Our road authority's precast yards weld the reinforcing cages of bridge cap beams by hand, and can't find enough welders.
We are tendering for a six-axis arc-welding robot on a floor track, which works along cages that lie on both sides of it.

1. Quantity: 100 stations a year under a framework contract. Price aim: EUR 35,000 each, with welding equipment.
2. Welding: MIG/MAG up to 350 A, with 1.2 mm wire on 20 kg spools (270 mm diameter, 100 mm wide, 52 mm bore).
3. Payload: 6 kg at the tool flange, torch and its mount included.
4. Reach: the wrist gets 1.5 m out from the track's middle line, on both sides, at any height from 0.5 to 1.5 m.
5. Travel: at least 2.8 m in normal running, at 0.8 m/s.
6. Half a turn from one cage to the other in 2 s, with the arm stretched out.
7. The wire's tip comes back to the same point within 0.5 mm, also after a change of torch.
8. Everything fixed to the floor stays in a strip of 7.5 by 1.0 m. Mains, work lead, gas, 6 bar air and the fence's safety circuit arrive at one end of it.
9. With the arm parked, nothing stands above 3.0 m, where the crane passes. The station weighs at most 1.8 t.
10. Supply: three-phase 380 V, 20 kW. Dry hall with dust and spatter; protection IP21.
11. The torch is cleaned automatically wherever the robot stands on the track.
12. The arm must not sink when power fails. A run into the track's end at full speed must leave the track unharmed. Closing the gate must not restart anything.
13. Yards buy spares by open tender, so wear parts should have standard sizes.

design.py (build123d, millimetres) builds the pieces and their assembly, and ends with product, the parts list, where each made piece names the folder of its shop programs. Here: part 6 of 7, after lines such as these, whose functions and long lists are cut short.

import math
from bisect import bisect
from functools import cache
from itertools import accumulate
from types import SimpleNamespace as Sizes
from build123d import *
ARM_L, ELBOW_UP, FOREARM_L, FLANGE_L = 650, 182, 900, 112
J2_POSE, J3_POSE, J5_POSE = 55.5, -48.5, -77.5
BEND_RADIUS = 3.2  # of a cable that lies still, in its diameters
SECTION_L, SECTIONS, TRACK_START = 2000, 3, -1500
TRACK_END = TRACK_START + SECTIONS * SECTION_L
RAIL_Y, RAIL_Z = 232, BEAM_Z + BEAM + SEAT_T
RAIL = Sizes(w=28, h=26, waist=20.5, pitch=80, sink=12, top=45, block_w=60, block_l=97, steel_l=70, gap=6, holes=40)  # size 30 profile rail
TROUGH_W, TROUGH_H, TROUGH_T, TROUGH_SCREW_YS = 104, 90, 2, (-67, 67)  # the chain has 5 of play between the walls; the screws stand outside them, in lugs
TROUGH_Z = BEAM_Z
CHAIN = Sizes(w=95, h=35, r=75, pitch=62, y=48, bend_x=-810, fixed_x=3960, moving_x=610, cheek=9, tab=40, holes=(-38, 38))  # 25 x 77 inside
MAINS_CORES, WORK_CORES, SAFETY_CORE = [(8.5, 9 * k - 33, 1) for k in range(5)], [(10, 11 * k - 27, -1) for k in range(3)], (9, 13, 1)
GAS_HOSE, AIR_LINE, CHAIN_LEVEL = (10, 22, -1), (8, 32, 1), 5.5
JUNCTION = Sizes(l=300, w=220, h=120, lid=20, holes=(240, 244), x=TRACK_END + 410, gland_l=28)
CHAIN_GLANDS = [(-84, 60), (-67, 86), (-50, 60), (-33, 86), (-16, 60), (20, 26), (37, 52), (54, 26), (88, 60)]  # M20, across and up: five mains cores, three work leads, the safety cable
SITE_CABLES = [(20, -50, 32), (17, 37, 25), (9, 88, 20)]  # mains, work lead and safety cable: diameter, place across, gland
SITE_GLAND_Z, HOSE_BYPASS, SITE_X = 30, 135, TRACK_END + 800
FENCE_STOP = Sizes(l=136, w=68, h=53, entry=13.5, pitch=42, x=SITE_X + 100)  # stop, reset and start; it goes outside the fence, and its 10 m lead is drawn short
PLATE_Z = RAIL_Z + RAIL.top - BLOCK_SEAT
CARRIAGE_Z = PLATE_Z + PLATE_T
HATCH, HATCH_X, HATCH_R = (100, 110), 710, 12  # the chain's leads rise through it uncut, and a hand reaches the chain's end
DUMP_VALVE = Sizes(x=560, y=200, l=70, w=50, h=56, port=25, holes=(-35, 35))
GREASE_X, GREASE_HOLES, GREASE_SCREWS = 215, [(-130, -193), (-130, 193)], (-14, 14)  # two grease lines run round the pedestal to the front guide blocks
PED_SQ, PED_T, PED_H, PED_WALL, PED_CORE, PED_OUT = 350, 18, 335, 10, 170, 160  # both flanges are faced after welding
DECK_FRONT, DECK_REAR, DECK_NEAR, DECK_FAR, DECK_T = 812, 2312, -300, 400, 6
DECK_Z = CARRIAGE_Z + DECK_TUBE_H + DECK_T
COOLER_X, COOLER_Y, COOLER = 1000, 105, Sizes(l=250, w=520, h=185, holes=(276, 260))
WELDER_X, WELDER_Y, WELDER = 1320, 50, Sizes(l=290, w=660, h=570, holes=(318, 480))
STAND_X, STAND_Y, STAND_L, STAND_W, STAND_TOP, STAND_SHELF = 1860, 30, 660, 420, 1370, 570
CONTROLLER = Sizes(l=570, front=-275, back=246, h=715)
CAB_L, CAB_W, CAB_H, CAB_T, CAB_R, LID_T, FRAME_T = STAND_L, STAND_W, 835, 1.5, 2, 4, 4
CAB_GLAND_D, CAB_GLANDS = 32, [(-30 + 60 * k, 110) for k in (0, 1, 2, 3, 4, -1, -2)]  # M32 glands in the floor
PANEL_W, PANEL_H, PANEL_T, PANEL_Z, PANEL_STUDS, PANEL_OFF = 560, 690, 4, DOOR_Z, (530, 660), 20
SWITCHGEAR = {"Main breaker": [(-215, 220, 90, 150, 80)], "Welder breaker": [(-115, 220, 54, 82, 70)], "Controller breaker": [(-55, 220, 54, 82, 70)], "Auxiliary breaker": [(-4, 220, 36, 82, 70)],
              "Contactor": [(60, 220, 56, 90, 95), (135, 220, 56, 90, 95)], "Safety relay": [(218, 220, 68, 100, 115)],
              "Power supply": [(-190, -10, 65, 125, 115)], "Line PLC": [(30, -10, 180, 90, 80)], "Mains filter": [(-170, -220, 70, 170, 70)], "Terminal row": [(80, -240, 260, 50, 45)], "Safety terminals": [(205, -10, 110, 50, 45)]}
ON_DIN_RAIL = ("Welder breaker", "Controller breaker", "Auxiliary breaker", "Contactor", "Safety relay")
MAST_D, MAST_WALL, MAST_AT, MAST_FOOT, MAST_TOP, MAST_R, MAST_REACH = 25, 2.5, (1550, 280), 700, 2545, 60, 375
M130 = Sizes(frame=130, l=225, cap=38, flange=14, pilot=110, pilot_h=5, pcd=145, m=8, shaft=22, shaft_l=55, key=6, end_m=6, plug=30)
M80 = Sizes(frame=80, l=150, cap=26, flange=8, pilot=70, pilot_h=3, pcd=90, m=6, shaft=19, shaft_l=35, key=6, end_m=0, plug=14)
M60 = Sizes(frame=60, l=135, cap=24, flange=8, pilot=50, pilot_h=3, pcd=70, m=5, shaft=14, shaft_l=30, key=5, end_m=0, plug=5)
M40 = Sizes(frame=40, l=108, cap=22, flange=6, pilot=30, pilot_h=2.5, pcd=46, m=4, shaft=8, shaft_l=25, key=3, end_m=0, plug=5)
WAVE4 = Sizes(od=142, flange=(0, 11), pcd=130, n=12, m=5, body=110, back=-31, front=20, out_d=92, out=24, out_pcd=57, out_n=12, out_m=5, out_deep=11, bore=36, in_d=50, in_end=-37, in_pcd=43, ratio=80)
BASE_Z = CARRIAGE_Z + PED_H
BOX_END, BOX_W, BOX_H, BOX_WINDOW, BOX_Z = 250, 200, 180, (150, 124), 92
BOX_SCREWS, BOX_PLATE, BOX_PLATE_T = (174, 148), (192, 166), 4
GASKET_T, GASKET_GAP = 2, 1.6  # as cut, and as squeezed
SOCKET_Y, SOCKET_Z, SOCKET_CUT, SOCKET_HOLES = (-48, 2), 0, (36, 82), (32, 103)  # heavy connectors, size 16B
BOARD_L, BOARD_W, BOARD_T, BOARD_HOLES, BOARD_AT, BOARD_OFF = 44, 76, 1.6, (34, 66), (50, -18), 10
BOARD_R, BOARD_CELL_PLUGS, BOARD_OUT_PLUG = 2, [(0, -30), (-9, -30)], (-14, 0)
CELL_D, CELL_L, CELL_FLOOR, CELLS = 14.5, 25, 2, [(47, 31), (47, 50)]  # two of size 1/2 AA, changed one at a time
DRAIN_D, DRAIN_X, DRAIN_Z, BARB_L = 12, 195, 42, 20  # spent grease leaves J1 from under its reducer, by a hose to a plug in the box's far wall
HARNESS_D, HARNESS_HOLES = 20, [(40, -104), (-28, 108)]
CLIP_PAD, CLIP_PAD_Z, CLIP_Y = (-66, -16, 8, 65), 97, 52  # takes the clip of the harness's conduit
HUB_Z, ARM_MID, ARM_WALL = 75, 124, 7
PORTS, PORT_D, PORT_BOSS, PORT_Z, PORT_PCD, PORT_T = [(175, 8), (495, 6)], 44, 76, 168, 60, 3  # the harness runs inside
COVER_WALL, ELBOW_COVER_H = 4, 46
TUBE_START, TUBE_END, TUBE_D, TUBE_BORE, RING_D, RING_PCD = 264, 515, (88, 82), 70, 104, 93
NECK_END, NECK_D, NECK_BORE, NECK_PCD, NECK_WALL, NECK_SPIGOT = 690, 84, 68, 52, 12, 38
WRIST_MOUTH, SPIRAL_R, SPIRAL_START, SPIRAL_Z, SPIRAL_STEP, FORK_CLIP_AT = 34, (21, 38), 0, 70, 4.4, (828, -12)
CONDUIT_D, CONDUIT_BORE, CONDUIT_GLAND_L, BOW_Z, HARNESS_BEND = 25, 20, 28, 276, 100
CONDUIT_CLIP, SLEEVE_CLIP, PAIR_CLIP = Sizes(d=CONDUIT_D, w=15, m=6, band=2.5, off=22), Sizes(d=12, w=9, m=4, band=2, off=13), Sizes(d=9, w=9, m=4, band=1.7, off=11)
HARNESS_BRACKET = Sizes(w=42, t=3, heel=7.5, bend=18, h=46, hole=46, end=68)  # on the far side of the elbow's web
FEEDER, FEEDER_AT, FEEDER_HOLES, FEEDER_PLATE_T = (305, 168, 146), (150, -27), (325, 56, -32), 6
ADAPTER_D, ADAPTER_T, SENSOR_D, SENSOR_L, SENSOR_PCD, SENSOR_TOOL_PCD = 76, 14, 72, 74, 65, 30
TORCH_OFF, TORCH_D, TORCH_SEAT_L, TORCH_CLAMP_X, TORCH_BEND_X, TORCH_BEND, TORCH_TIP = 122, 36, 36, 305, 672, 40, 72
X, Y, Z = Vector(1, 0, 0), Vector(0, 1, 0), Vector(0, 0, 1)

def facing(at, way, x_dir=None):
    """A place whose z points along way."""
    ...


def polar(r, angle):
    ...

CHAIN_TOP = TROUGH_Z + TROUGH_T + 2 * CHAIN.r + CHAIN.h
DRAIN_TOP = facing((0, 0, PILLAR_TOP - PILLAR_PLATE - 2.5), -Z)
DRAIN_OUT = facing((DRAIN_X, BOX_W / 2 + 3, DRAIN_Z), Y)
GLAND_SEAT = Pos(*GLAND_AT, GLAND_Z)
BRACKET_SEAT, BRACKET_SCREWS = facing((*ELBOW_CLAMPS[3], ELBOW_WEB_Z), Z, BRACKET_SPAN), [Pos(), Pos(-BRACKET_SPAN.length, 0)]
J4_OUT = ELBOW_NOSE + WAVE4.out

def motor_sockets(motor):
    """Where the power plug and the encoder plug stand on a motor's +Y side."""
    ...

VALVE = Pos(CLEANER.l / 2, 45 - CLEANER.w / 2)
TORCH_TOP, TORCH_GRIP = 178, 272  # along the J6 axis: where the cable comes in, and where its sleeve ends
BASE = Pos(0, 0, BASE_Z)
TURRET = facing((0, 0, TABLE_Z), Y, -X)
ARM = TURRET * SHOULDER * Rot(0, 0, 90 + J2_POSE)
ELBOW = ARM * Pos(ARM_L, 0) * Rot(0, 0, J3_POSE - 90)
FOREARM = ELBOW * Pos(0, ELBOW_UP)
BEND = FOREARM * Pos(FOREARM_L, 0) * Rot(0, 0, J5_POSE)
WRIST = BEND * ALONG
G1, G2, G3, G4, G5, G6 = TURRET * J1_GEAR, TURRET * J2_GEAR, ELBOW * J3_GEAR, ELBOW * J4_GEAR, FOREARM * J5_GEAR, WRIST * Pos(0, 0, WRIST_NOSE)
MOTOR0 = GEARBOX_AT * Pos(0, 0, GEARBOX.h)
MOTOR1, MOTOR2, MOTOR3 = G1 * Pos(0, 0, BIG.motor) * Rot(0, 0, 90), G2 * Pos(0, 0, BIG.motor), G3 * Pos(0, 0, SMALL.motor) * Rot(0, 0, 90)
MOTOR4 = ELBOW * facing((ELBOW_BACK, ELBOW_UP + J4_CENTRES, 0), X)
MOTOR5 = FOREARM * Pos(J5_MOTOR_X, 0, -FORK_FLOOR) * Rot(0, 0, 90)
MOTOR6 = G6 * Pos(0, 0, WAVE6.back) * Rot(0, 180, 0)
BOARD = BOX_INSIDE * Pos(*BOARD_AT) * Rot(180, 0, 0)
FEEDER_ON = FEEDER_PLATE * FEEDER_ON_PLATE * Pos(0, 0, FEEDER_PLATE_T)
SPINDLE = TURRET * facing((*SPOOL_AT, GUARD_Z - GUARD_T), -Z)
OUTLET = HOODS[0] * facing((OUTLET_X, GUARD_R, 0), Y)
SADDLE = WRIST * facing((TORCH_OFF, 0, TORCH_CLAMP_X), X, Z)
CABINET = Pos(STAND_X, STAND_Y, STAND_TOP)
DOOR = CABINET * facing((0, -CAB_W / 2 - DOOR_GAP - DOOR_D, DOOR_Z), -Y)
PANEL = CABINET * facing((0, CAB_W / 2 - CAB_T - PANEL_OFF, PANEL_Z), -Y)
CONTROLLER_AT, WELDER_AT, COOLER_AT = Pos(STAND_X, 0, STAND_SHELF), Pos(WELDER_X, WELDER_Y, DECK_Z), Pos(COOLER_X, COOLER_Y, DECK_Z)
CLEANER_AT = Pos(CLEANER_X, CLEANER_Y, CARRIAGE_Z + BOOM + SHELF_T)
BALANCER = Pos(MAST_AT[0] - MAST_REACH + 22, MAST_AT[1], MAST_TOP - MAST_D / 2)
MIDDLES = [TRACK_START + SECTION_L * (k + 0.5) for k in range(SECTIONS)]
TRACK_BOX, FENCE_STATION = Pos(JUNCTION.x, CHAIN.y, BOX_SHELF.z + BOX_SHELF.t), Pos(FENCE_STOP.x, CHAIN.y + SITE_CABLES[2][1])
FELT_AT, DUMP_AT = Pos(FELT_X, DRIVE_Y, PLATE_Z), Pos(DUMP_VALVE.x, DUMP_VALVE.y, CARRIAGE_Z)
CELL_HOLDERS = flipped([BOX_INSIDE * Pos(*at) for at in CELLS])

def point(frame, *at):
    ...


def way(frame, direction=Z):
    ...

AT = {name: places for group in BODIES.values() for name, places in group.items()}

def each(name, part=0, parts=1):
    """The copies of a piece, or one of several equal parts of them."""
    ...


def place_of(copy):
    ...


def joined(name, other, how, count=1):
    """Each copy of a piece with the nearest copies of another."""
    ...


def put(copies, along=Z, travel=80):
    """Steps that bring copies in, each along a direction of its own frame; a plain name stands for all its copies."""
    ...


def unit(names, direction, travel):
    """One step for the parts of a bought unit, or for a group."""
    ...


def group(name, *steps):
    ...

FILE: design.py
def stops_of(legs):
    return [(name, Vector(point(frame, *p))) for name, frame, *points in legs for p in points]


def cable_entry(d, finish, through):
    return {"d": d, "finish": finish, "through": [[name, [round(v, 3) for v in at], [round(v, 4) for v in along.normalized()]] for name, at, along in through]}


def cable(d, finish, *legs):
    """A cable that hangs freely through the legs' points; at each it follows the circle through that point and its neighbours."""
    stops = stops_of(legs)
    spans = [b - a for (_, a), (_, b) in zip(stops, stops[1:])]
    ways = [spans[0], *[before / before.length ** 2 + after / after.length ** 2 for before, after in zip(spans, spans[1:])], spans[-1]]
    return cable_entry(d, finish, [(name, at, along) for (name, at), along in zip(stops, ways)])


def tied(d, finish, *legs, widest=BEND_RADIUS):
    """A cable in straight runs. The legs' points are its corners, each rounded as far as its two runs allow, to widest diameters at most."""
    stops = stops_of(legs)
    runs = [b - a for (_, a), (_, b) in zip(stops, stops[1:])]
    ways = [run.normalized() for run in runs]
    turns = [0, *[(after - before).length / (after + before).length for before, after in zip(ways, ways[1:])], 0]
    room = [(run.length - 1) / max(start + end, 0.001) for run, start, end in zip(runs, turns, turns[1:])]
    through = [(*stops[0], ways[0])]
    for k, (name, corner) in enumerate(stops[1:-1]):
        reach = turns[k + 1] * min(widest * d, *room[k:k + 2])
        through += [(name, corner - ways[k] * reach, ways[k]), (name, corner + ways[k + 1] * reach, ways[k + 1])] if reach > 1 else [(name, corner, ways[k] + ways[k + 1])]
    return cable_entry(d, finish, [*through, (*stops[-1], ways[-1])])


def harness(d, *legs):
    return tied(d, BLACK_LEAD, *legs, widest=HARNESS_BEND / d)

DOOR_SWING, TRACK_PEAK = 205, 5000
JOINS = [
    # MAG fillet welds
    *joined("End plate", "Beam", "weld", 2), *joined("Track tie", "Beam", "weld", 2), *joined("Foot plate", "Beam", "weld"), *joined("Rail seat", "Beam", "weld"), *joined("Rack seat", "Beam", "weld"),
    *joined("Limit flag", "Beam", "weld"), *joined("Box shelf", "End plate", "weld"), *joined("Trough lug", "Trough", "weld"), *[[striker, plate, "weld"] for k, plate in enumerate(("Carriage plate-1", "Deck bearer-2")) for striker in each("Buffer striker", k, 2)],
    *joined("Pedestal side", "Pedestal foot", "weld"), *joined("Pedestal front", "Pedestal foot", "weld"), *joined("Pedestal front", "Pedestal side", "weld", 2), *joined("Pedestal gusset", "Pedestal side", "weld"),
    *joined("Pedestal rib", "Pedestal gusset", "weld", 2), *joined("Pedestal front", "Pedestal top", "weld"), *joined("Pedestal gusset", "Pedestal top", "weld"), *joined("Pedestal gusset", "Pedestal foot", "weld"),
    *joined("Deck tie", "Deck side", "weld", 2), *joined("Deck bearer", "Deck side", "weld", 2), *joined("Deck tab", "Deck tie", "weld"), *joined("Deck side", "Deck plate", "weld"), *joined("Deck tie", "Deck plate", "weld"),
    *joined("Cleaner shelf", "Outrigger", "weld"),
    *joined("Stand foot", "Stand post", "weld"), *joined("Stand rail", "Stand post", "weld", 2), *joined("Stand tie", "Stand post", "weld", 2), *joined("Mast stay", "Stand post", "weld"), *joined("Mast stay", "Mast", "weld"),
    *joined("Cabinet shell", "Cabinet floor", "weld"), *joined("Cabinet shell", "Cabinet roof", "weld"), *joined("Cabinet shell", "Cabinet frame", "weld"), *joined("Hinge socket", "Door", "weld"),
    *joined("Spool bar", "Spool post", "weld"), *joined("Spool guard", "Spool post", "weld"), *joined("Spool hood", "Spool guard", "weld"),
    # Stud welds
    ["Earth stud-1", "Cabinet floor-1", "weld"], ["Earth stud-2", "Deck bearer-2", "weld"], *joined("Door earth stud", "Door", "weld"), *joined("Track earth stud", "End plate", "weld"),
    *joined("Base earth stud", "Connector plate", "weld"), *joined("Turret earth stud", "Spool bar", "weld"),
    # Dowels
    *joined("Splice pin", "End plate", "press", 2), *joined("Pedestal pin", "Carriage plate", "press"), *joined("Base pin", "Pedestal top", "press"), *joined("Waist stop pin", "Base", "press"), *joined("Shoulder stop pin", "Turret", "press"),
    *joined("Elbow stop pin", "Elbow housing", "press"), *joined("J4 plate pin", "Elbow housing", "press"), *joined("Neck pin", "Forearm neck", "press"), *joined("Fork pin", "Fork", "press"),
    *joined("Flange pin", "Tool flange", "press"), *joined("Sensor pin", "Sensor adapter", "press"), *joined("Bracket pin", "Torch bracket", "press"), *joined("Saddle pin", "Clamp saddle", "press"),
    *joined("Torch key pin", "Clamp saddle", "press"), *[[pin, f"{name}-1", "press"] for pin, name in zip(each("Diamond pin"), ("Sensor adapter", "Torch bracket", "Clamp saddle"))],
    # Seals and bearings
    *joined("Large seal carrier", "Turret", "press"), *joined("Small seal carrier", "Elbow housing", "press"), *joined("Large input seal", "Large seal carrier", "press"), *joined("Small input seal", "Small seal carrier", "press"),
    ["Large oil seal-1", "J1 case-1", "press"], ["Large oil seal-2", "J2 case-1", "press"], *joined("Small oil seal", "J3 case", "press"),
    *joined("J4 bearing inner", "J4 shaft", "press"), *joined("J5 bearing outer", "Wrist housing", "press"),
    *joined("Liner bearing outer", "Forearm tube", "glue"), *joined("Liner bearing inner", "Cable liner", "glue"), *joined("Wrist tube", "Wrist housing", "glue"),  # retaining compound
    # Plates, seals, bushes and clips
    *joined("Name plate", "Base", "glue"), *joined("Guard liner", "Spool guard", "glue"), *joined("Screen glass", "Screen", "glue"), *joined("Door seal", "Cabinet frame", "glue"), *joined("Backup cell", "Cell holder", "snap"),
    *joined("Cable liner", "Liner grommet", "press"), *joined("Harness bush", "Turret", "press"), *joined("Roof bush", "Cabinet roof", "press"), *joined("Mast plug", "Mast", "press"),
    *[join for name in ("Waist", "Shoulder", "Elbow") for join in joined(f"{name} bumper", f"{name} stop", "glue")], *[join for name in ON_DIN_RAIL for join in joined(name, "DIN rail", "snap")],
    *joined("Cable tie", "Outrigger", "tie"),
    *joined("Screen clamp", "Screen", "clamp"),  # each hooks into the panel, and has a jack screw that bears on the door
]


def section(k):
    steps = [put(each(name, k, SECTIONS), along, 200) for name, along in (("Beam", Z), ("Track tie", -Z), ("End plate", Y), ("Foot plate", -Z), ("Rail seat", Z), ("Rack seat", Z), ("Levelling foot", -Z), ("Jack nut", Z),
                                                                          ("Floor anchor", Z), ("Anchor nut", Z))]
    steps += [put([flag for flag in each("Limit flag") if abs(point(place_of(flag))[0] - MIDDLES[k]) < SECTION_L / 2]), *[put(each(name) * (k == SECTIONS - 1), along) for name, along in (("Track earth stud", Z), ("Box shelf", X))]]
    return group(f"section {k + 1}", *steps) + unit([f"@section {k + 1}"], Z, 250)


def main_reducer(joint, frame, size, k=0, parts=1):
    """Seal, reducer and case screws of a cycloidal joint, all from the output side."""
    out = way(frame, -Z)
    seals = [put(each(f"{size} {name}", k, parts), along) for name, along in (("seal carrier", Z), ("input seal", -Z), ("oil seal", -Z), ("O-ring", Z))]
    return [*group(f"{joint} seal", *seals[:2]), *unit([f"@{joint} seal"], out, 100), *group(f"{joint} reducer", unit([f"{joint} case", f"{joint} carrier"], out, 10), *seals[2:]), *unit([f"@{joint} reducer"], out, 100),
            *put(each(f"{size} case screw", k, parts))]


def main_motor(joint, frame, screws):
    """The input gear is screwed to the motor's shaft, then both go in together."""
    drive_set = group(f"{joint} drive", unit([f"{joint} motor", f"{joint} rotor"], way(frame), 10), put(f"{joint} input gear", -Z), put(f"{joint} gear screw"))
    return [*drive_set, *unit([f"@{joint} drive"], way(frame), 120), *put(screws, travel=40)]


def belt_drive(joint, reach):
    pulleys = [step for name in (f"{joint} pulley", f"{joint} motor pulley") for step in put(name, travel=30) + put(f"{name} screw", travel=reach)]
    return [*pulleys, {"put": each(f"{joint} belt"), "in_place": "wound"}]  # the endless belt goes on together with the motor's pulley


def straight(*names, travel=80):
    return [step for name in names for step in put(name, travel=travel)]


def sideways(name, lift, reach, centre):
    """Screws that are brought in toward a centre, and then go down into their holes."""
    outward = lambda place: (Vector(point(place)) - Vector(centre)).normalized() * reach
    return [{"put": [copy], "path": [list(Vector(way(place)) * lift), list(outward(place))]} for copy, place in zip(each(name), AT[name])]


def inside_cabinet(*names):
    """In through the door's opening, and down onto the floor."""
    return [{"put": [name], "path": [[0, 0, 120], [0, -CAB_W, 0]]} for name in names]


FORWARD, FAR = way(ELBOW, X), way(ELBOW)
# Every screw in a tapped hole gets medium thread locker; the reducers' and the stops' screws are class 12.9
# Each seal carrier and each cycloidal reducer's output face is bedded in flange sealant, which also closes round the output screws
# The rack is pushed toward the pinion within the play of its screw holes, to set the backlash
ORDER = [
    # Track
    *[step for k in range(SECTIONS) for step in section(k)], *straight("Splice pin", "Splice bolt", "Splice nut", "Track earth lug", "Track earth nut"),
    *put(each("Buffer post", 0, 2), -Z), *put(each("Buffer post", 1, 2)), *straight("Post bolt", "Post nut", "Buffer"),
    *[step for k in range(SECTIONS) for step in group(f"trough {k + 1}", put(each("Trough", k, SECTIONS)), put(each("Trough lug", k, SECTIONS), Y)) + unit([f"@trough {k + 1}"], Z, 80)], *put("Trough screw"),
    *straight("Rail", "Rail screw", "Rack", "Rack screw"), *unit(["Guide block"], -X, 3700), *put("Block nipple", travel=20), *put("Drag chain", travel=200),
    *straight("Chain anchor screw", "Trough nut", "Chain block", "Chain ear screw", travel=25), *unit(["Track junction box", "Junction box lid"], Z, 25), *put("Track box screw", travel=25), *unit(["Fence stop button", "Reset button", "Start button"], Z, 25),
    # Carriage and pedestal
    *group("carriage", put("Carriage plate"), put(each("Buffer striker", 0, 2), -Z), straight("Pedestal pin", "Dump valve", "Dump valve screw", "Grease block", "Grease block screw"),
           unit(["Gearbox", "Gearbox output", "Gearbox input"], Z, 100), put("Gearbox screw", travel=30), put("Pinion", -Z), put("Pinion washer", -Z), put("Pinion screw"), put("Pinion guard", -Z), put("Guard screw"),
           unit(["Track motor", "Track rotor"], Z, 80), put("Track motor screw", travel=40), put("Limit switch", -Z), put("Switch screw"), unit(["Felt axle", "Felt pinion"], -Z, 50)),
    *unit(["@carriage"], Z, 100), *straight("Block screw", "Chain screw"),
    *group("pedestal", put("Pedestal foot"), put("Pedestal side"), put("Pedestal front"), unit(["Pedestal gusset"], Z, 320), put("Pedestal rib", travel=200), straight("Pedestal top", "Base pin")),
    *unit(["@pedestal"], Z, 50), *sideways("Pedestal screw", 45, 150, (0, 0, CARRIAGE_Z + PED_T)),
    *group("outrigger", put("Outrigger"), put("Cleaner shelf")), *unit(["@outrigger"], Z, 80), *put("Outrigger screw"), *unit(["Cleaner", "Cleaner top", "Cleaner valve"], Z, 50), *straight("Cleaner screw", "Cleaner top screw", "Valve screw"),
    {"put": each("Cable tie"), "in_place": "tied"},
    # Deck with the welding set and the cabinets
    *group("deck", straight("Deck side", "Deck tie"), put("Deck bearer", -Z), put(each("Buffer striker", 1, 2), -Z), straight("Deck tab", "Deck plate"), put(["Earth stud-2"])), *unit(["@deck"], Z, 100), *straight("Bearer screw", "Tab screw"), *put(["Earth lug-2"]), *put(["Earth nut-2"]),
    *group("stand", put("Stand post"), put("Stand foot", -Z), put("Stand rail", Y), put("Stand tie", Y), put("Mast stay", Y), put("Mast", travel=700), put("Mast plug", -Z, 15)), *unit(["@stand"], Z, 50), *put("Stand screw", travel=30),
    *group("panel", put("Mounting panel"), straight("DIN rail", "DIN rail screw", *SWITCHGEAR, "Switchgear screw", "Panel earth lug", "Panel earth screw")),
    *group("cabinet", put("Cabinet floor"), put(["Earth stud-1"]), straight("Cabinet shell", "Cabinet frame", "Cabinet roof"), inside_cabinet("Earth lug-1", "Earth nut-1", *each("Floor gland")), put("Gland nut"),
           straight("Door seal", "Side grommet", "Panel screw", "Panel spacer"), put("Roof bush", -Z, 15), unit(["@panel"], -Y, 450), put("Panel nut"),
           [{"put": each("Isolator"), "path": [[-100, 0, 0], [0, 0, 60], [0, -CAB_W, 0]]}], put("Isolator handle"),
           unit(["Tower stem", "Green lamp", "Amber lamp", "Red lamp"], Z, 30), put("Tower screw", travel=20)),
    *unit(["@cabinet"], Z, 50), *put("Cabinet screw", travel=60), *inside_cabinet(*each("Cabinet nut")[::2]),
    {"put": each("Cabinet nut")[1::2], "path": [[0, 0, 55], [0, -CAB_W / 2, 0], [0, 0, 65], [0, -CAB_W, 0]]},  # under the mounting panel
    *unit(["Controller", "Controller door", "Controller handle", "Main switch"], -Y, 600), *put("Controller screw", travel=60),
    *group("door", put("Door"), put("Hinge socket", -X), straight("Door earth stud", "Door earth lug", "Door earth nut"), unit(["Screen", "Screen glass"], -Y, 60), put("Screen clamp", Y, 15), straight("Push button", "Stop button", "Button nut"), unit(["Lock housing", "Lock cam"], -Y, 60),
           put("Lock nut"), put("Lock tongue", -Z), put("Tongue screw")),
    {"put": ["@door"], "path": [[-22, 0, 0], [0, -80, 0]]}, *unit(["Hinge pin"], -Z, 30), *put("Hinge screw"),
    *put("Balancer", -Z), *put("Balancer nut"), *unit(["Welder", "Welder rail", "Welder bumper", "Welder panel"], -Y, 800), *put("Welder screw", travel=20), *unit(["Cooler tank", "Cooler pump"], Z, 600), *put("Cooler screw", travel=20),
    # Base and turret, built upside down on the bench
    *group("connector plate", put("Connector plate"), straight("Base earth stud", "Base earth lug", "Base earth nut"), put("Heavy connector"), put("Connector screw", travel=20), straight("Board standoff", "Battery board", "Board screw", "Cell holder", "Cell screw", "Backup cell")),
    *group("waist", put("Turret"), put("Harness bush", -Z, 30), main_reducer("J1", G1, "Large", 0, 2), straight("Waist dog", "Dog screw"), put("Base", -Z), put("J1 output screw", travel=220), straight("Drain nipple", "Drain union", "Union plug", "Waist stop pin", "Waist stop", "Waist stop screw", "Waist bumper", "Name plate", "Box gasket"),
           unit(["@connector plate"], X, 50), put("Box screw")),
    *unit(["@waist"], Z, 50), *put("Base bolt"),
    *main_reducer("J2", G2, "Large", 1, 2), *put("Turret grease plug", travel=20), *main_motor("J1", G1, each("Large motor screw", 0, 2)), *main_motor("J2", G2, each("Large motor screw", 1, 2)),
    *straight("Shoulder stop pin", "Shoulder stop", "Shoulder stop screw", "Conduit clip", "Conduit clip screw"), *put("Shoulder bumper", travel=20),
    # Upper arm and elbow
    *straight("Upper arm", "J2 output washer", "J2 output screw", "Drain plug"),
    *[step for k in (1, 2) for step in group(f"port {k}", *[put([f"{name}-{k}"]) for name in ("Port cover", "Port gland", "Port gland nut")]) + unit([f"@port {k}"], FAR, 30)], *put("Port screw"),
    *group("J4 input", put("J4 shaft"), unit(["J4 bearing inner", "J4 bearing outer"], way(ELBOW, -X), 50)),  # pressed on by its inner ring
    *group("J4 reducer", unit(["J4 housing", "J4 output", "J4 wave generator"], FORWARD, 10), unit(["@J4 input"], way(ELBOW, -X), 80), sideways("J4 shaft screw", 30, 80, point(G4 * Pos(0, 0, WAVE4.in_end - 6)))),
    *group("J4 drive", put("J4 motor plate"), unit(["J4 motor", "J4 rotor"], FORWARD, 50), put("J4 motor screw")),
    *group("harness bracket", straight("Harness bracket", "Elbow gland", "Elbow gland nut")),
    *group("elbow", put("Elbow housing"), unit(["@harness bracket"], FAR, 30), straight("Harness bracket screw", "Harness bracket nut"), main_reducer("J3", G3, "Small"), put("Elbow grease plug", travel=20), main_motor("J3", G3, "J3 motor screw"), straight("Elbow stop pin", "Elbow stop", "Elbow stop screw", "Elbow bumper", "Cable gland"),
           unit(["@J4 reducer"], FORWARD, 320), straight("J4 housing screw", "J4 plate pin"), unit(["@J4 drive"], way(ELBOW, -X), 160), put("J4 plate screw"), belt_drive("J4", 50),
           straight("Elbow cover", "Elbow cover screw", "Liner grommet", "Sleeve clip", "Sleeve clip screw"), put("Cable liner", -Z, 360)),
    *unit(["@elbow"], way(ELBOW, -Z), 80), *straight("J3 output washer", "J3 output screw"),
    # Forearm and wrist
    *straight("Forearm tube", "Collar plug"), *straight("J4 output washer", "J4 output screw", travel=260), *unit(["Liner bearing inner", "Liner bearing outer"], FORWARD, 260),
    *group("J5 drive", put("J5 motor plate"), unit(["J5 motor", "J5 rotor"], FAR, 40), put("J5 motor screw", travel=20)),
    *group("J6 drive", unit(["J6 housing", "J6 output", "J6 wave generator"], way(G6), 10), unit(["J6 motor", "J6 rotor"], way(G6, -Z), 40), put("J6 motor screw", travel=20)),
    *group("tool flange", straight("Tool flange", "Flange pin", travel=40)),
    *group("wrist", put("Fork"), put("Fork pin"), put("Forearm neck", -Z), put("Neck pin"), put("Fork screw", travel=200), unit(["Wrist housing"], FORWARD, 130), unit(["J5 housing", "J5 output", "J5 wave generator"], way(G5, -Z), 50), put("J5 housing screw"),
           put("J5 output screw", travel=120), put("Wrist tube"), unit(["J5 bearing inner", "J5 bearing outer"], FAR, 60), straight("Wrist pivot", "Pivot screw", "Fork clip", "Fork clip screw"),
           unit(["@J5 drive"], way(G5, -Z), 130), put("J5 plate screw"), belt_drive("J5", 8),
           unit(["@J6 drive"], way(G6), 150), put("J6 housing screw"), put("Wrist cap", -Z, 40), straight("Cap screw", "Fork cover", "Fork cover screw", travel=40), unit(["@tool flange"], way(G6), 40), put("J6 output screw", travel=40)),
    *unit(["@wrist"], FORWARD, 30), *sideways("Neck screw", 25, 40, point(FOREARM, TUBE_END - 12, 0, 0)),
    # Welding gear
    *group("adapter", straight("Sensor adapter", "Sensor pin"), put(["Diamond pin-1"], -Z)), *group("bracket", put("Torch bracket"), put("Bracket pin", -Z), put(["Diamond pin-2"], -Z)),
    *group("saddle", put("Clamp saddle"), put("Saddle pin", -Z), put(["Diamond pin-3"], -Z), put("Torch key pin", -Z)),
    *unit(["@adapter"], way(WRIST), 30), *put("Adapter screw"), *unit(["Crash sensor", "Sensor boot"], way(WRIST), 30), *put("Sensor screw"), *unit(["@bracket"], way(WRIST), 30), *put("Bracket screw"),
    *unit(["@saddle"], way(SADDLE), 30), *put("Saddle screw"),
    *unit(["Torch", "Torch sleeve"], way(SADDLE), 50), *put("Clamp cap", -Z), *straight("Clamp screw", "Feeder plate", "Feeder plate screw"), *unit(["Feeder", "Feeder cover", "Feeder latch"], way(FEEDER_ON), 30), *straight("Feeder screw", "Feeder cover screw"),
    *group("spool holder", put("Spool post"), put("Spool bar"), put("Spool guard", -Z), unit(["Spool hood"], way(SPINDLE), 50), straight("Turret earth stud", "Turret earth lug", "Turret earth nut"), put("Guard liner", travel=120),
           straight("Wire outlet", "Outlet nut", travel=15), unit(["Spool spindle", "Spool hub"], way(SPINDLE), 30), put("Spindle screw")),
    *unit(["@spool holder"], way(SPINDLE), 30), *put("Spool bar screw"), *unit(["Spool", "Wire coil"], way(SPINDLE), 150), *put("Spool nut"),
]

SHOW = [
    {"move": {"track": 250, "J1": 85, "J2": -50, "J3": 20, "J4": 25, "J5": 5, "J6": 30}, "seconds": 1.4},
    {"move": {"J2": -78, "J3": 32, "J5": 12}, "seconds": 0.6},
    {"move": {"track": 800, "J4": -25, "J6": -60, "spool": 180}, "seconds": 1.4, "steady": True},
    {"move": {"J2": -35, "J3": 25, "J4": 0, "J5": 0}, "seconds": 0.5},
    {"move": {"J1": -85, "J2": -70, "J3": 30, "J5": 20, "J6": 90}, "seconds": 1.3},
    {"move": {"track": 0, "J1": 0, "J2": 0, "J3": 0, "J5": 0, "J6": 0}, "seconds": 1.3},
]


# ---- Cable ways. A leg is a body, a frame and points in that frame
def beside(legs, *offset):
    return [(name, frame, *[tuple(Vector(p) + Vector(offset)) for p in points]) for name, frame, *points in legs]


def arc(r, z, start, end, centre=(0, 0)):
    count = math.ceil(abs(end - start) / 50)
    return [tuple(Vector(*centre, z) + Vector(polar(r, start + (end - start) * k / count))) for k in range(count + 1)]


def plug(name, frame, motor, kind, *approach):
    """Up to a motor's power plug (kind 0) or encoder plug (kind 1); the approach is measured from the plug."""
    return (name, frame * motor_sockets(motor)[kind] * Pos(0, motor.plug, 0), *approach, (0, 0, 0))


def round_pillar(side, lane):
    """Round the base's pillar, back in a loop that rolls as J1 turns, and up through the turret's table. The two sides' loops run one inside the other."""
    x, z = HARNESS_HOLES[side > 0]
    hole, (dx, dy) = math.degrees(math.atan2(z, -x)), lane
    r, turn = 103 + 10 * side + dx, hole + side * 125
    return [("carriage", BASE, *arc(r, 40 + dy, side * 42, turn)), ("turret", BASE, *arc(r, 150 + dy, turn, hole + side * 42)), ("turret", TURRET, *[(x + dx, y, z + dy) for y in (-77, -30, 14)])]


def through_waist(kind, side, lane):
    """From the base's connector."""
    return [("carriage", BASE, *[(x, SOCKET_Y[kind] + lane[0], BOX_Z - 20 + lane[1]) for x in (BOX_END - 12.5, 180)]), *round_pillar(side, lane)]


def over_table(lane, y):
    x, z = HARNESS_HOLES[0]
    return ("turret", TURRET, (x + lane[0], y, z + lane[1]))


def shoulder_bow(lane=(0, 0)):
    """From the turret's clip in a bow that hangs under the shoulder and rises to its axis, to the upper arm's lower gland."""
    x, z = HARNESS_HOLES[1][0], CLIP_PAD_Z + CONDUIT_D / 2 + CONDUIT_CLIP.band
    return [*beside([("turret", TURRET, (x, CLIP_Y - 12, z), (x, 137, z))], lane[0], 0, lane[1]),
            *beside([("turret", TURRET, (x + 10, 137, BOW_Z), (30, -25, BOW_Z - 30), (195, -20, BOW_Z - 30), (205, 165, BOW_Z)), ("upper arm", ARM, (25, 0, BOW_Z), *[(*PORTS[0], z) for z in (BOW_Z, PORT_MOUTH, PORT_MOUTH - 20)])], *lane, 0)]


def elbow_bow(lane=(0, 0)):
    """From the upper arm's upper gland round the elbow's axis, to the gland in the harness's bracket."""
    gland = point(BRACKET_SEAT, HARNESS_BRACKET.hole, 0, HARNESS_BRACKET.h)
    return beside([("upper arm", ARM, *[(*PORTS[1], z) for z in (PORT_MOUTH - 20, PORT_MOUTH, BOW_Z)], (ARM_L + 25, 25, BOW_Z)),
                   ("elbow", ELBOW, *[(*gland[:2], z) for z in (BOW_Z, gland[2] + CONDUIT_GLAND_L, gland[2] + 8)])], *lane, 0)


def up_the_arm(kind, lane):
    """Through both conduits and the upper arm between them, and out under the bracket."""
    inside = beside([("upper arm", ARM, *[(*PORTS[0], z) for z in (PORT_Z - 10, ARM_MID)], *[(*PORTS[1], z) for z in (ARM_MID, PORT_Z - 10)])], *lane, 0)
    out = beside([("elbow", ELBOW, *[point(BRACKET_SEAT, HARNESS_BRACKET.hole, 0, z) for z in (HARNESS_BRACKET.h - 10, 14)])], *lane, 0)
    return [*through_waist(kind, 1, lane), *shoulder_bow(lane), *inside, *elbow_bow(lane), *out]


def into_wrist(kind, lane):
    """In a sleeve round the elbow cover, and through the liner in the J4 shaft; they twist with J4 over the forearm's length, and have a spare turn in the neck."""
    dy, dz = (v / 2 for v in lane)
    spare = [(TUBE_END + 45 + 20 * k, *polar(27, 90 * k)) for k in range(5)]
    return up_the_arm(kind, lane) + beside([("elbow", FOREARM, *WRIST_SLEEVE, (J4_OUT + 22, 0, 0)),
                                            ("forearm", FOREARM, (TUBE_END + 15, 0, 0), *spare, (NECK_END - 26, 0, 0), (NECK_END + 10, 0, 0))], 0, dy, dz)


def clock_spring(kind):
    """From the fork's clip inward round the wrist's tube, past its finger and down its bore."""
    z, (inner, outer), lead = SPIRAL_Z + SPIRAL_STEP * kind, SPIRAL_R, 20 - 50 * kind
    start, end, count = SPIRAL_START + lead, -810 - J5_POSE, 16
    turns = [(*polar((outer - (outer - inner) * (1 - k / count) ** 2) / math.cos(math.pi / 8), start + (end - start) * k / count), z) for k in range(count, -1, -1)]
    down = [[(2, 16, 71), (-9, -8, 59), (0, 3, 42), (-1, 2, 22)], [(16, 3, 71), (-6, 8, 65), (3, -3, 44), (3, -5, 23)]][kind]
    return [("forearm", FOREARM, *[(x, FORK_CLIP_AT[1], z) for x in (FORK_CLIP_AT[0] - 20, FORK_CLIP_AT[0] + 20)]), ("forearm", BEND, *turns[:count // 2]), ("wrist", BEND, *turns[count // 2:]),
            ("wrist", BEND, *down)]


def spare_coil(r, z, start, turns, d):
    """The spare length lies coiled round the track motor, and runs on along the deck's edge."""
    rounds = [p for k in range(turns) for p in arc(r - 4 * k, z + d * k, start, start + 315, COIL_AT)]
    return [*rounds, *arc(r, z + d * turns, start, 270, COIL_AT)]


def tie_round(frame, w, h):
    """A cable tie round a bundle, w by h in the frame's XY."""
    return tied(3, "white plastic", ("carriage", frame, (0, h / 2, 0), (w / 2, h / 2, 0), (w / 2, -h / 2, 0), (-w / 2, -h / 2, 0), (-w / 2, h / 2, 0), (-1, h / 2, 0)), widest=5)


def laid_up(r, angle, *legs):
    """The corners of a core that lies r beside the legs' way, as one of a round bundle."""
    stops = stops_of(legs)
    ways = [(b - a).normalized() for (_, a), (_, b) in zip(stops, stops[1:])]
    aside, found = Plane((0, 0, 0), x_dir=ways[0].cross(Z), z_dir=ways[0]).from_local_coords(polar(r, angle)), []
    for (name, at), before, after in zip(stops, [ways[0], *ways], [*ways, ways[-1]]):
        mitre = (before + after).normalized()
        found.append((name, WORLD, tuple(at + aside - before * (aside.dot(mitre) / before.dot(mitre)))))
        aside -= mitre * (2 * aside.dot(mitre))
    return found


def to_controller(x, y):
    under = (STAND_X + x, CONTROLLER.front + 50)
    return [(700, y, DECK_Z + 9), *[(along, y, DECK_Z + 12) for along in (800, 900, STAND_X + x - 300, STAND_X + x - 200)], (STAND_X + x - 50, y + 25, DECK_Z + 55), (*under, STAND_SHELF - 100), (*under, STAND_SHELF - 35)]


def to_cabinet(k, z, lane=(0, 0)):
    """From the height z up behind the controller, forward over it, and through one of the glands in the cabinet's floor."""
    x, y, _ = point(CABINET, *CAB_GLANDS[k])
    dx, dy = lane
    return ("carriage", WORLD, (x + dx, 310 + dy, z), (x + dx, 310 + dy, STAND_TOP - 68 + dy), (x + dx, y + dy, STAND_TOP - 68 + dy), (x + dx, y + dy, STAND_TOP + 66))


def to_chain(y, level):
    """Along the trough from its far end, into the chain's fixed end."""
    return ("track", WORLD, *[(x, CHAIN.y + y, TROUGH_Z + TROUGH_T + CHAIN.h / 2 + level * CHAIN_LEVEL) for x in (TRACK_END + 50, CHAIN.fixed_x)])


def up_the_hatch(y, level, x):
    """From the chain's moving end, and up through the carriage at x; the further across a lead lies, the lower it turns off."""
    z = CHAIN_TOP - CHAIN.h / 2 + level * CHAIN_LEVEL
    return ("carriage", WORLD, (CHAIN.moving_x, CHAIN.y + y, z), (x, CHAIN.y + y, z), (x, CHAIN.y + y, CARRIAGE_Z + DUMP_VALVE.port + AIR_LINE[1] - y))


def box_gland(end, y, z, *reaches):
    """Out of a gland of the junction box: toward the chain (end -1) or the site (end 1)."""
    return ("track", TRACK_BOX, *[(end * (JUNCTION.l / 2 + JUNCTION.gland_l + reach), y, z) for reach in reaches])


def on_floor(d, y):
    return ("track", WORLD, *[(x, CHAIN.y + y, d / 2) for x in (SITE_X, SITE_X - 60)])


def far_side(k):
    """The k-th of the thin leads that are tied along the deck's far side."""
    return DECK_FAR + 5 + 7 * k, DECK_Z - 5 * k


def terminal(name, end, across=0, k=0):
    """An upper (end 1) or lower (end -1) terminal of a unit on the mounting panel."""
    x, y, _, h, depth = SWITCHGEAR[name][k]
    return (x + across, y + end * h / 2, PANEL_T + depth / 2)


def from_below(*at):
    x, y, z = terminal(*at)
    return ("carriage", PANEL, (x, y - 32, z), (x, y, z))


def to_safety(k):
    """Over the terminal row, and up to a group of the safety terminals."""
    x, y, z = terminal("Safety terminals", -1, 18 * k - 45)
    return ("carriage", PANEL, (x, -190, 95), (x, y - 40, z), (x, y, z))


def wire(d, start, end, *turns):
    """On the mounting panel: up or down, then across, and so on; turns are the heights and places at which it turns."""
    x, y, z = start
    bends = []
    for k, to in enumerate((*turns, end[0])):
        x, y = (to, y) if k % 2 else (x, to)
        bends.append((x, y, z + (end[2] - z) * k / len(turns)))
    return tied(d, BLACK_LEAD, ("carriage", PANEL, start, *bends, end))


def over_hinge(k):
    """A loop that hangs 220 deep at the door's hinge side."""
    x = 5 * k - 275
    return [("carriage", PANEL, (x, 24, 140), (x, 24, 300), (x, -200, 300)), ("door", DOOR, (x + 15, -200, -60))]


def to_door(k, name, across, at):
    x, y, _, h, depth = SWITCHGEAR[name][0]
    screw = (x + across, y + 0.38 * h)
    return tied(5, BLACK_LEAD, ("carriage", PANEL, (*screw, PANEL_T + 0.7 * depth), (*screw, 140)), *over_hinge(k), ("door", DOOR, (5 * k - 260, at[1], -60), (*at, -60), (*at, -36)))


def from_lug(name, frame, reach=40):
    return (name, frame, (20.5, 0, 4.4), (20.5 + reach, 0, 4.4))


def to_lug(name, frame):
    name, frame, *points = from_lug(name, frame)
    return (name, frame, *points[::-1])


WORLD, COIL_AT, BLACK_LEAD, ORANGE_LEAD, EARTH_LEAD, AIR_HOSE = Pos(), (505, -82), "black rubber", "#c9532c plastic", "#8fae2a plastic", "#1c1c20 plastic"
LANES, NEAR_LANES = [polar(6, a) for a in (0, 90, 180, 270, 45, 135, 225, 315)], [polar(r, 90 * k) for k, r in enumerate((4.6, 6.4, 4.6, 6.4))]
PORT_MOUTH = PORT_Z + PORT_T + CONDUIT_GLAND_L
WRIST_SLEEVE = [(80, -26, 69), (35, -4, 64), (-20, -4, 64), (-105, 0, 80), (-105, 0, 0), (-ELBOW_COVER_H - 10, 0, 0)]
# The chain's leads are tied into two bundles, one over the other on the deck's far side: the mains cores, and the work leads with the gas hose
UP_XS, BUNDLE_R, BUNDLE_Y = (HATCH_X + 8, HATCH_X + 32), 7.3, DECK_FAR + 12.5
MAINS_WAY = [(UP_XS[0], 170, 335), (UP_XS[0], 240, 335), (UP_XS[0], BUNDLE_Y, 260), (1600, BUNDLE_Y, 260), (1720, 455, 260), (1830, 455, 260), (1830, 455, 380)]
WORK_WAY = [(UP_XS[1], 170, 335), (UP_XS[1], 240, 335), (UP_XS[1], BUNDLE_Y, 286), (1220, BUNDLE_Y, 286), (1320, 480, 286), (1435, 480, 286), (1435, 480, DECK_Z + 74), (1435, WELDER_Y + WELDER.w / 2, DECK_Z + 74)]
OVER_ELBOW = [(232, 278, 76), (232, 278, -76), (170, 236, -80), (88, 194, -76), (-10, 151, -72), (-76, 84, -72)]
PLUG_END = [(BOX_END + GASKET_GAP + BOX_PLATE_T + 50, y, BASE_Z + BOX_Z - SOCKET_CUT[1] / 2 - 24) for y in SOCKET_Y]
FEEDER_FRONT, FEEDER_REAR, TORCH_SOCKET = FEEDER[0] / 2, -FEEDER[0] / 2, (FEEDER[0] / 2 + 45, FEEDER[2] / 2 - 34, 80)
TORCH_WAY = [(439, 202, -84), (527, 165, -90), (560, 112, -90), (578, 10, -88), (611, -75, -89), (677, -124, -97), (773, -121, -116)]
TORCH_BOW = [(887, -63, -122), (991, -52, -75)]
BUNDLE_SLACK = [(1380, 560, 520), (1520, 580, 470), (1520, 585, 320), (1380, 580, 270), (1200, 560, 350), (1085, 525, 490)]  # pays out, with 2.1 m of the balancer's rope, at full reach
WELDER_BACK = WELDER.w / 2
# Mains, 3 x 380 V with neutral and earth, 10 mm2: junction box, drag chain, and uncut to the terminal row; 63 A padlockable isolator and 50 A main breaker, which feeds three more:
#   32 A: the welder (21 A); 16 A: the filter, two contactors in series and the controller's drives (9 A);
#   6 A with 30 mA trip, 220 V, which no stop switches off: the controller's computer, pendant and brakes (1.5 A), the cooler's pump and fan (2 A) and the 24 V 10 A supply (1.3 A)
# Earth: from the terminal row to the cabinet, its door, its mounting panel, the deck and the robot's base, and on from there through the waist to the spool holder on the turret, all 10 mm2;
#   in their mains leads to welder, cooler and controller; each motor has its earth core; the track has its own stud
# 24 V: PLC, touch panel, buttons, signal tower, limit switch and safety relay
# Into the safety relay, each on an input pair of its own: 1 the door's stop button; by the safety terminals 2 the limit switch, 3 the controller's mode key, 4 the pendant's enabling switch, 5 the pendant's stop;
#   by the safety cable 6 the stop button outside the fence and 7 the gate switch, four cores each. The site supplies the fence and its gate switch
#   On single inputs: the reset button outside the fence, both contactors' mirror contacts in series, and the dump valve's monitor. The cable's last pair takes the start button to the PLC
# Out of it, at once: the controller's stop inputs and the welder's enable, so that the drives brake and the arc goes out, and the 24 V of the cleaner and of its dump valve, so that its air is vented;
#   0.5 s later both contactors, so that the drives are dead and the brakes closed
# Shutting the gate or freeing a stop starts nothing: the relay waits for the reset button to be pressed and let go, and refuses it if a contactor or the valve has stuck
# With the mode key at teach, the pendant's enabling switch bridges the gate and the limit switch, never a stop button, at 250 mm/s at most; the cleaner stays dead
# The controller's seven drives, 220 V: track, J1 and J2 (10 A, 30 A peak; 1.5 mm2, two contacts to a phase), J3 (13 A peak), J4 (8 A), J5 and J6 (3 A); each power lead also carries its brake's 24 V pair
# Each of the seven encoders has a screened lead, 5 V from its drive and 3.6 V from the battery board in the base; the track's 3.6 V pass by a pair of the base's encoder cable to its lead at the controller
# The track's zero is the edge of the front limit flag
# The welder feeds the wire feeder (24 V 5 A) and the torch (350 A) through the wrapped bundle, which also holds gas, water out and back, and the crash sensor's pair to the controller; the work lead (70 mm2, in the chain 3 x 25) closes the circuit
# The arm's leads are thin-walled torsion cores in braid, and outside it lie in conduit or spatter-proof sleeve; their crimped contacts go into the plugs' housings after threading. Each loop in the base is bound in a spring sleeve
# The motors of J4 to J6 have low angled plugs, and their leads a spare loop, so each is plugged in outside its housing
# The four wrist leads part at small in-line plugs behind the elbow cover, so that the J4 belt can be changed; the plugs aren't drawn
CABLES = [
    # Controller to the base and the track motor
    *[cable(d, finish, ("carriage", WORLD, PLUG_END[k], (*PLUG_END[k][:2], 540), (302 + 16 * k, -58, 400), (312 + 16 * k, -135, 304), *spare_coil(r, CARRIAGE_Z + 13, 225, 2, d), *to_controller(x, y)))
      for k, (d, finish, r, x, y) in enumerate(((20, ORANGE_LEAD, 207, -200, -286), (12, "#b9a592 plastic", 188, -120, -268)))],
    *[cable(d, finish, (*plug("carriage", MOTOR0, M130, kind), (-6, 50, -18), (-50, 95, -110)), ("carriage", WORLD, *spare_coil(r, CARRIAGE_Z + 40, 130, 1, 14), *to_controller(-40, y)))
      for kind, (d, finish, r, y) in enumerate(((12, ORANGE_LEAD, 174, -254), (8, "#b9a592 plastic", 161, -242)))],
    # Base to the six motors: power with brake, and encoder
    *[harness(9 - 4 * kind, *through_waist(kind, -1, NEAR_LANES[kind]), over_table(NEAR_LANES[kind], 110), ("turret", TURRET, (-50, 190 + 40 * kind, -92)), plug("turret", MOTOR1, M130, kind, (70, 50, -14), (0, 50, 0))) for kind in (0, 1)],
    *[harness(9 - 4 * kind, *through_waist(kind, -1, NEAR_LANES[2 + kind]), over_table(NEAR_LANES[2 + kind], 56), plug("turret", MOTOR2, M130, kind, (0, 36, 0))) for kind in (0, 1)],
    *[harness(CONDUIT_D, *bow) for bow in (shoulder_bow(), elbow_bow())],  # corrugated conduit
    tied(SLEEVE_CLIP.d, BLACK_LEAD, ("elbow", FOREARM, *WRIST_SLEEVE), widest=HARNESS_BEND / SLEEVE_CLIP.d),  # the sleeve round the four wrist leads
    *[harness(6 - 2 * kind, *up_the_arm(kind, LANES[kind]), *beside([("elbow", ELBOW, (195, 165, 78), *OVER_ELBOW)], 5 * kind, -5 * kind, 0),
              plug("elbow", MOTOR3, M80, kind, (0, 34, 0))) for kind in (0, 1)],
    tied(18, BLACK_LEAD, *beside([("elbow", ELBOW, *OVER_ELBOW)], 2, -2, 0), widest=8),  # the sleeve round those two
    *[harness(5 - kind, *up_the_arm(kind, LANES[2 + kind]), *beside([("elbow", ELBOW, (134, 170, 72), (134, 170, 121))], 5 * kind, 0, 0),
              *beside([("elbow", ELBOW * GLAND_SEAT, *[(0, 0, z) for z in (55, 21, -9, -34)], (50, 0, -44), (50, 10, -95), (-10, 10, -95), (-12, 16, -26))], 0, 2.4 - 5 * kind, 0),
              plug("elbow", MOTOR4, M60, kind)) for kind in (0, 1)],
    *[harness(4, *into_wrist(kind, LANES[4 + kind]), ("forearm", FOREARM, (730, 0, 0), *[(757, 8, 14)] * kind), plug("forearm", MOTOR5, M40, kind)) for kind in (0, 1)],
    *[harness(4, *into_wrist(kind, LANES[6 + kind]), *beside([("forearm", FOREARM, (735, -8, 0), (759, -10, 10), (759, -10, 72))], 0, -4.2 * kind, 0), *clock_spring(kind),
              *[("wrist", WRIST, (-8, 23, -26))] * kind, plug("wrist", MOTOR6, M40, kind)) for kind in (0, 1)],
    tied(DRAIN_D, AIR_HOSE, ("carriage", BASE * DRAIN_TOP, (0, 0, 6)), ("carriage", BASE, (0, 0, DRAIN_Z), (DRAIN_X, 0, DRAIN_Z)), ("carriage", BASE * DRAIN_OUT, (0, 0, -13))),  # the grease drain of J1
    *[cable(1.5, finish, ("carriage", BOARD, (x + pin, y, BOARD_OFF + BOARD_T), (x + s * 4, y - 5, 26)), ("carriage", holder, (s * 19, 10, 23), (s * 21, 3, 12), (s * CELL_L / 2, 0, 10)))
      for (x, y), holder in zip(BOARD_CELL_PLUGS, CELL_HOLDERS) for s, pin, finish in ((-1, 0, "red plastic"), (1, 2.5, "black plastic"))],
    tied(4, BLACK_LEAD, ("carriage", BOARD, (*BOARD_OUT_PLUG, BOARD_OFF + BOARD_T), (*BOARD_OUT_PLUG, 36), *[(SOCKET_Y[1] - BOARD_AT[0], BOARD_AT[1], z) for z in (36, 18 - BOX_PLATE_T)])),

    # Welding set: torch cable, sensor lead, water hoses, wire conduit, the wrapped bundle and the rope that carries it
    cable(32, "#222c3c plastic", ("elbow", FEEDER_ON, TORCH_SOCKET), ("elbow", FOREARM, *TORCH_WAY), ("flange", FOREARM, *TORCH_BOW), ("flange", WRIST, (TORCH_OFF - 10, -31, TORCH_TOP - 58), (TORCH_OFF, 0, TORCH_TOP))),
    cable(5, BLACK_LEAD, ("elbow", FEEDER_ON, (FEEDER_FRONT, 2, 100), (FEEDER_FRONT + 65, 6, 98)), *beside([("elbow", FOREARM, *TORCH_WAY), ("flange", FOREARM, *TORCH_BOW)], -10, -10, -12),
          ("flange", WRIST, (TORCH_OFF - 30, -20, 120), (66, -8, 152), (SENSOR_D / 2, 0, 158))),
    *[cable(8, BLACK_LEAD, ("elbow", FEEDER_ON, (FEEDER_FRONT, y, 40)), ("elbow", ELBOW, (370, 325, z), (445, 304, z), (465 - y, 257, z - 8), (425, 233, z - 24), (372, 268, z - 30), (356, 320, -72)), ("elbow", FEEDER_ON, (FEEDER_FRONT + 60, TORCH_SOCKET[1], 64)))
      for y, z in ((-10, -20), (12, -42))],
    cable(9, BLACK_LEAD, ("elbow", FEEDER_ON, (FEEDER_REAR, -12, 45)), ("elbow", ELBOW, (-90, 350, -30), (-174, 327, -40), (-186, 281, -40), (-119, 259, -29), (-61, 291, -10)), ("elbow", FEEDER_ON, (FEEDER_REAR, -40, 24))),
    cable(10, "#d8424a plastic", ("turret", OUTLET, (0, 0, 48), (14, 0, 100)), ("turret", WORLD, (470, -220, 1505), (660, -180, 1465), (825, -120, 1330), (890, -60, 1150), (835, 0, 1040), (750, 50, 1135)),
          ("elbow", WORLD, (745, 100, 1355), (810, 150, 1590), (945, 200, 1845), (1105, 235, 1955), (1240, 240, 1980), (1250, 205, 1920), (1065, 140, 1850), (735, 30, 1795)), ("elbow", FEEDER_ON, (FEEDER_REAR - 90, 0, 80), (FEEDER_REAR, 0, 80))),
    cable(42, "#c9c2b2 plastic", ("carriage", WELDER_AT, (-60, WELDER_BACK, 130), (-45, WELDER_BACK + 100, 140)),
          ("carriage", WORLD, *BUNDLE_SLACK, (1059, 496, 650), (1106, 416, 841), (1215, 375, 980), (1315, 335, 1120), (1360, 310, 1300), (1382, 295, 1545), (1379, 285, 1766), (1305, 278, 1878), (point(BALANCER)[0], MAST_AT[1], 1925)),
          ("elbow", WORLD, (820, 120, 1880)), ("elbow", FEEDER_ON, (FEEDER_REAR - 120, -44, 100), (FEEDER_REAR, -38, 100))),
    cable(2, "stainless steel", ("carriage", BALANCER, (0, 0, -246), (0, 0, 1946 - point(BALANCER)[2]))),
    # Cooling water from the pump to the welder, and back to the radiator
    cable(14, "#b8b47a plastic", ("carriage", COOLER_AT, (82, -125, COOLER.h + 175), (75, -148, COOLER.h + 207), (61, -187, COOLER.h + 225), (38, -248, COOLER.h + 162), (68, -257, COOLER.h + 76), (107, -308, COOLER.h - 15), (-2, -321, 121), (-130, -295, 115),
                                  (-175, -180, 112), (-172, 200, 110), (-90, 330, 110), (130, 345, 100)), ("carriage", WELDER_AT, (-101, WELDER_BACK + 29, 90), (-90, WELDER_BACK, 80))),
    tied(14, "#b8b47a plastic", ("carriage", WELDER_AT, (-110, WELDER_BACK, 400), (-110, WELDER_BACK + 55, 400)), ("carriage", COOLER_AT, (70, COOLER.w / 2 + 70, 400), (70, COOLER.w / 2, 400))),
    # From the site to the junction box; the gate switch's lead passes through the control station
    *[tied(d, BLACK_LEAD, on_floor(d, y), box_gland(1, y, SITE_GLAND_Z, 40, 0)) for d, y, _ in SITE_CABLES[:2]],
    *[tied(d, BLACK_LEAD, ("track", FENCE_STATION, *[(-FENCE_STOP.l / 2 - x, 0, FENCE_STOP.entry) for x in (0, 60)]), box_gland(1, y, SITE_GLAND_Z, 40, 0)) for d, y, _ in SITE_CABLES[2:]],
    tied(6, BLACK_LEAD, ("track", FENCE_STATION * Pos(FENCE_STOP.l / 2, 0), (0, 0, FENCE_STOP.entry), (60, 0, 3), (120, 0, 3))),
    # From that box into the drag chain; gas and air pass beside it
    *[tied(d, BLACK_LEAD, box_gland(-1, *gland, 0, 30), to_chain(y, level)) for (d, y, level), gland in zip((*MAINS_CORES, *WORK_CORES, SAFETY_CORE), CHAIN_GLANDS)],
    *[tied(d, AIR_HOSE, on_floor(d, HOSE_BYPASS + y), ("track", WORLD, (TRACK_END + 190, CHAIN.y + HOSE_BYPASS + y, 30)), to_chain(y, level)) for d, y, level in (GAS_HOSE, AIR_LINE)],
    # From the chain's moving end: mains cores, work leads with the gas hose, safety cable, and the air by the dump valve to the cleaner
    *[tied(d, BLACK_LEAD, up_the_hatch(y, level, UP_XS[0]), *laid_up(BUNDLE_R, 72 * k, ("carriage", WORLD, *MAINS_WAY), to_cabinet(0, STAND_SHELF - 20), from_below("Terminal row", -1, -108)), widest=6)
      for k, (d, y, level) in enumerate(MAINS_CORES)],
    *[tied(d, BLACK_LEAD, up_the_hatch(y, level, UP_XS[1]), *laid_up(BUNDLE_R, 90 * k, ("carriage", WORLD, *WORK_WAY)), widest=5) for k, (d, y, level) in enumerate(WORK_CORES)],
    tied(GAS_HOSE[0], AIR_HOSE, up_the_hatch(*GAS_HOSE[1:], UP_XS[1]), *laid_up(BUNDLE_R, 270, ("carriage", WORLD, *WORK_WAY))[:5], ("carriage", WELDER_AT, (70, WELDER_BACK + 75, -20), (70, WELDER_BACK + 75, 54), (70, WELDER_BACK, 54)), widest=5),
    tied(SAFETY_CORE[0], BLACK_LEAD, up_the_hatch(*SAFETY_CORE[1:], UP_XS[0]), ("carriage", WORLD, (698, 160, 312), (698, 260, 312), (698, 430, 260), (1580, 430, 260), (1680, 475, 260), (1774, 475, 300), (1774, 440, 400)),
         to_cabinet(5, STAND_SHELF - 20, (4, 0)), to_safety(0)),
    tied(AIR_LINE[0], AIR_HOSE, up_the_hatch(*AIR_LINE[1:], HATCH_X - 30), ("carriage", DUMP_AT, (HATCH_X - 30 - DUMP_VALVE.x, 0, DUMP_VALVE.port), (DUMP_VALVE.l / 2 + 14, 0, DUMP_VALVE.port))),
    tied(AIR_LINE[0], AIR_HOSE, ("carriage", DUMP_AT, *[(-DUMP_VALVE.l / 2 - x, 0, DUMP_VALVE.port) for x in (14, 120)]), ("carriage", WORLD, (220, 302, 312), (-690, 302, 312), (-690, 290, 380)),
         ("carriage", CLEANER_AT * VALVE, (110, 0, 115), (36, 0, 115))),
    # Cable ties round the spare coil, and along the deck's near edge
    *[tie_round(Pos(*COIL_AT) * facing((*polar(186, a), CARRIAGE_Z + 36), (*polar(1, a + 90), 0), (*polar(1, a), 0)), 68, 69) for a in (170, 235)],
    *[tie_round(facing((x, -267, DECK_Z + 13), X), 64, 23) for x in (860, 1085, 1260)],
    # Grease lines to the front guide blocks
    *[tied(6, "#a9aba6 plastic", ("carriage", WORLD, (x - 22, s * (RAIL_Y - RAIL.block_w / 2 - 3), PLATE_Z - 22), (x, y + s * 2, PLATE_Z - 22), (x, y, PLATE_Z), (x, y, CARRIAGE_Z), (x, y, 305), (-50, s * 200, 322), (GREASE_X, s * 200, CARRIAGE_Z + 10), (GREASE_X, s * 35, CARRIAGE_Z + 10)), widest=12)
      for s, (x, y) in zip((-1, 1), GREASE_HOLES)],
    # Cabinet to the welder's enable, and to the controller's safety inputs and control feed
    tied(6, BLACK_LEAD, ("carriage", WELDER_AT, (70, WELDER_BACK, 340), (70, WELDER_BACK + 60, 340)), to_cabinet(5, DECK_Z + 340, (-5, 0)), to_safety(1)),
    tied(9, BLACK_LEAD, ("carriage", CONTROLLER_AT, (CAB_GLANDS[6][0] - 4, CONTROLLER.back, 160)), to_cabinet(6, STAND_SHELF + 160, (-4, 0)), ("carriage", PANEL, (-100, -335, 110)), to_safety(2)),
    tied(8, BLACK_LEAD, ("carriage", CONTROLLER_AT, (CAB_GLANDS[6][0] + 5, CONTROLLER.back, 200)), to_cabinet(6, STAND_SHELF + 200, (5, 0)), ("carriage", PANEL, (-110, -350, 55)), from_below("Terminal row", -1, 82)),
    # Cabinet to welder, controller and cooler; from the safety terminals to cleaner, limit switch and dump valve; controller to welder
    tied(18, BLACK_LEAD, ("carriage", WELDER_AT, (70, WELDER_BACK, 200), (70, WELDER_BACK + 85, 200)), to_cabinet(1, DECK_Z + 130), from_below("Terminal row", -1, -50)),
    tied(8, BLACK_LEAD, ("carriage", CONTROLLER_AT, (CAB_GLANDS[2][0] - 3, CONTROLLER.back, 120)), to_cabinet(2, STAND_SHELF + 120, (-3, 0)), from_below("Line PLC", -1, 57)),
    tied(14, BLACK_LEAD, ("carriage", CONTROLLER_AT, (CAB_GLANDS[3][0], CONTROLLER.back, 120)), to_cabinet(3, STAND_SHELF + 120), ("carriage", PANEL, (150, -190, 78)), from_below("Contactor", -1, 0, 1)),
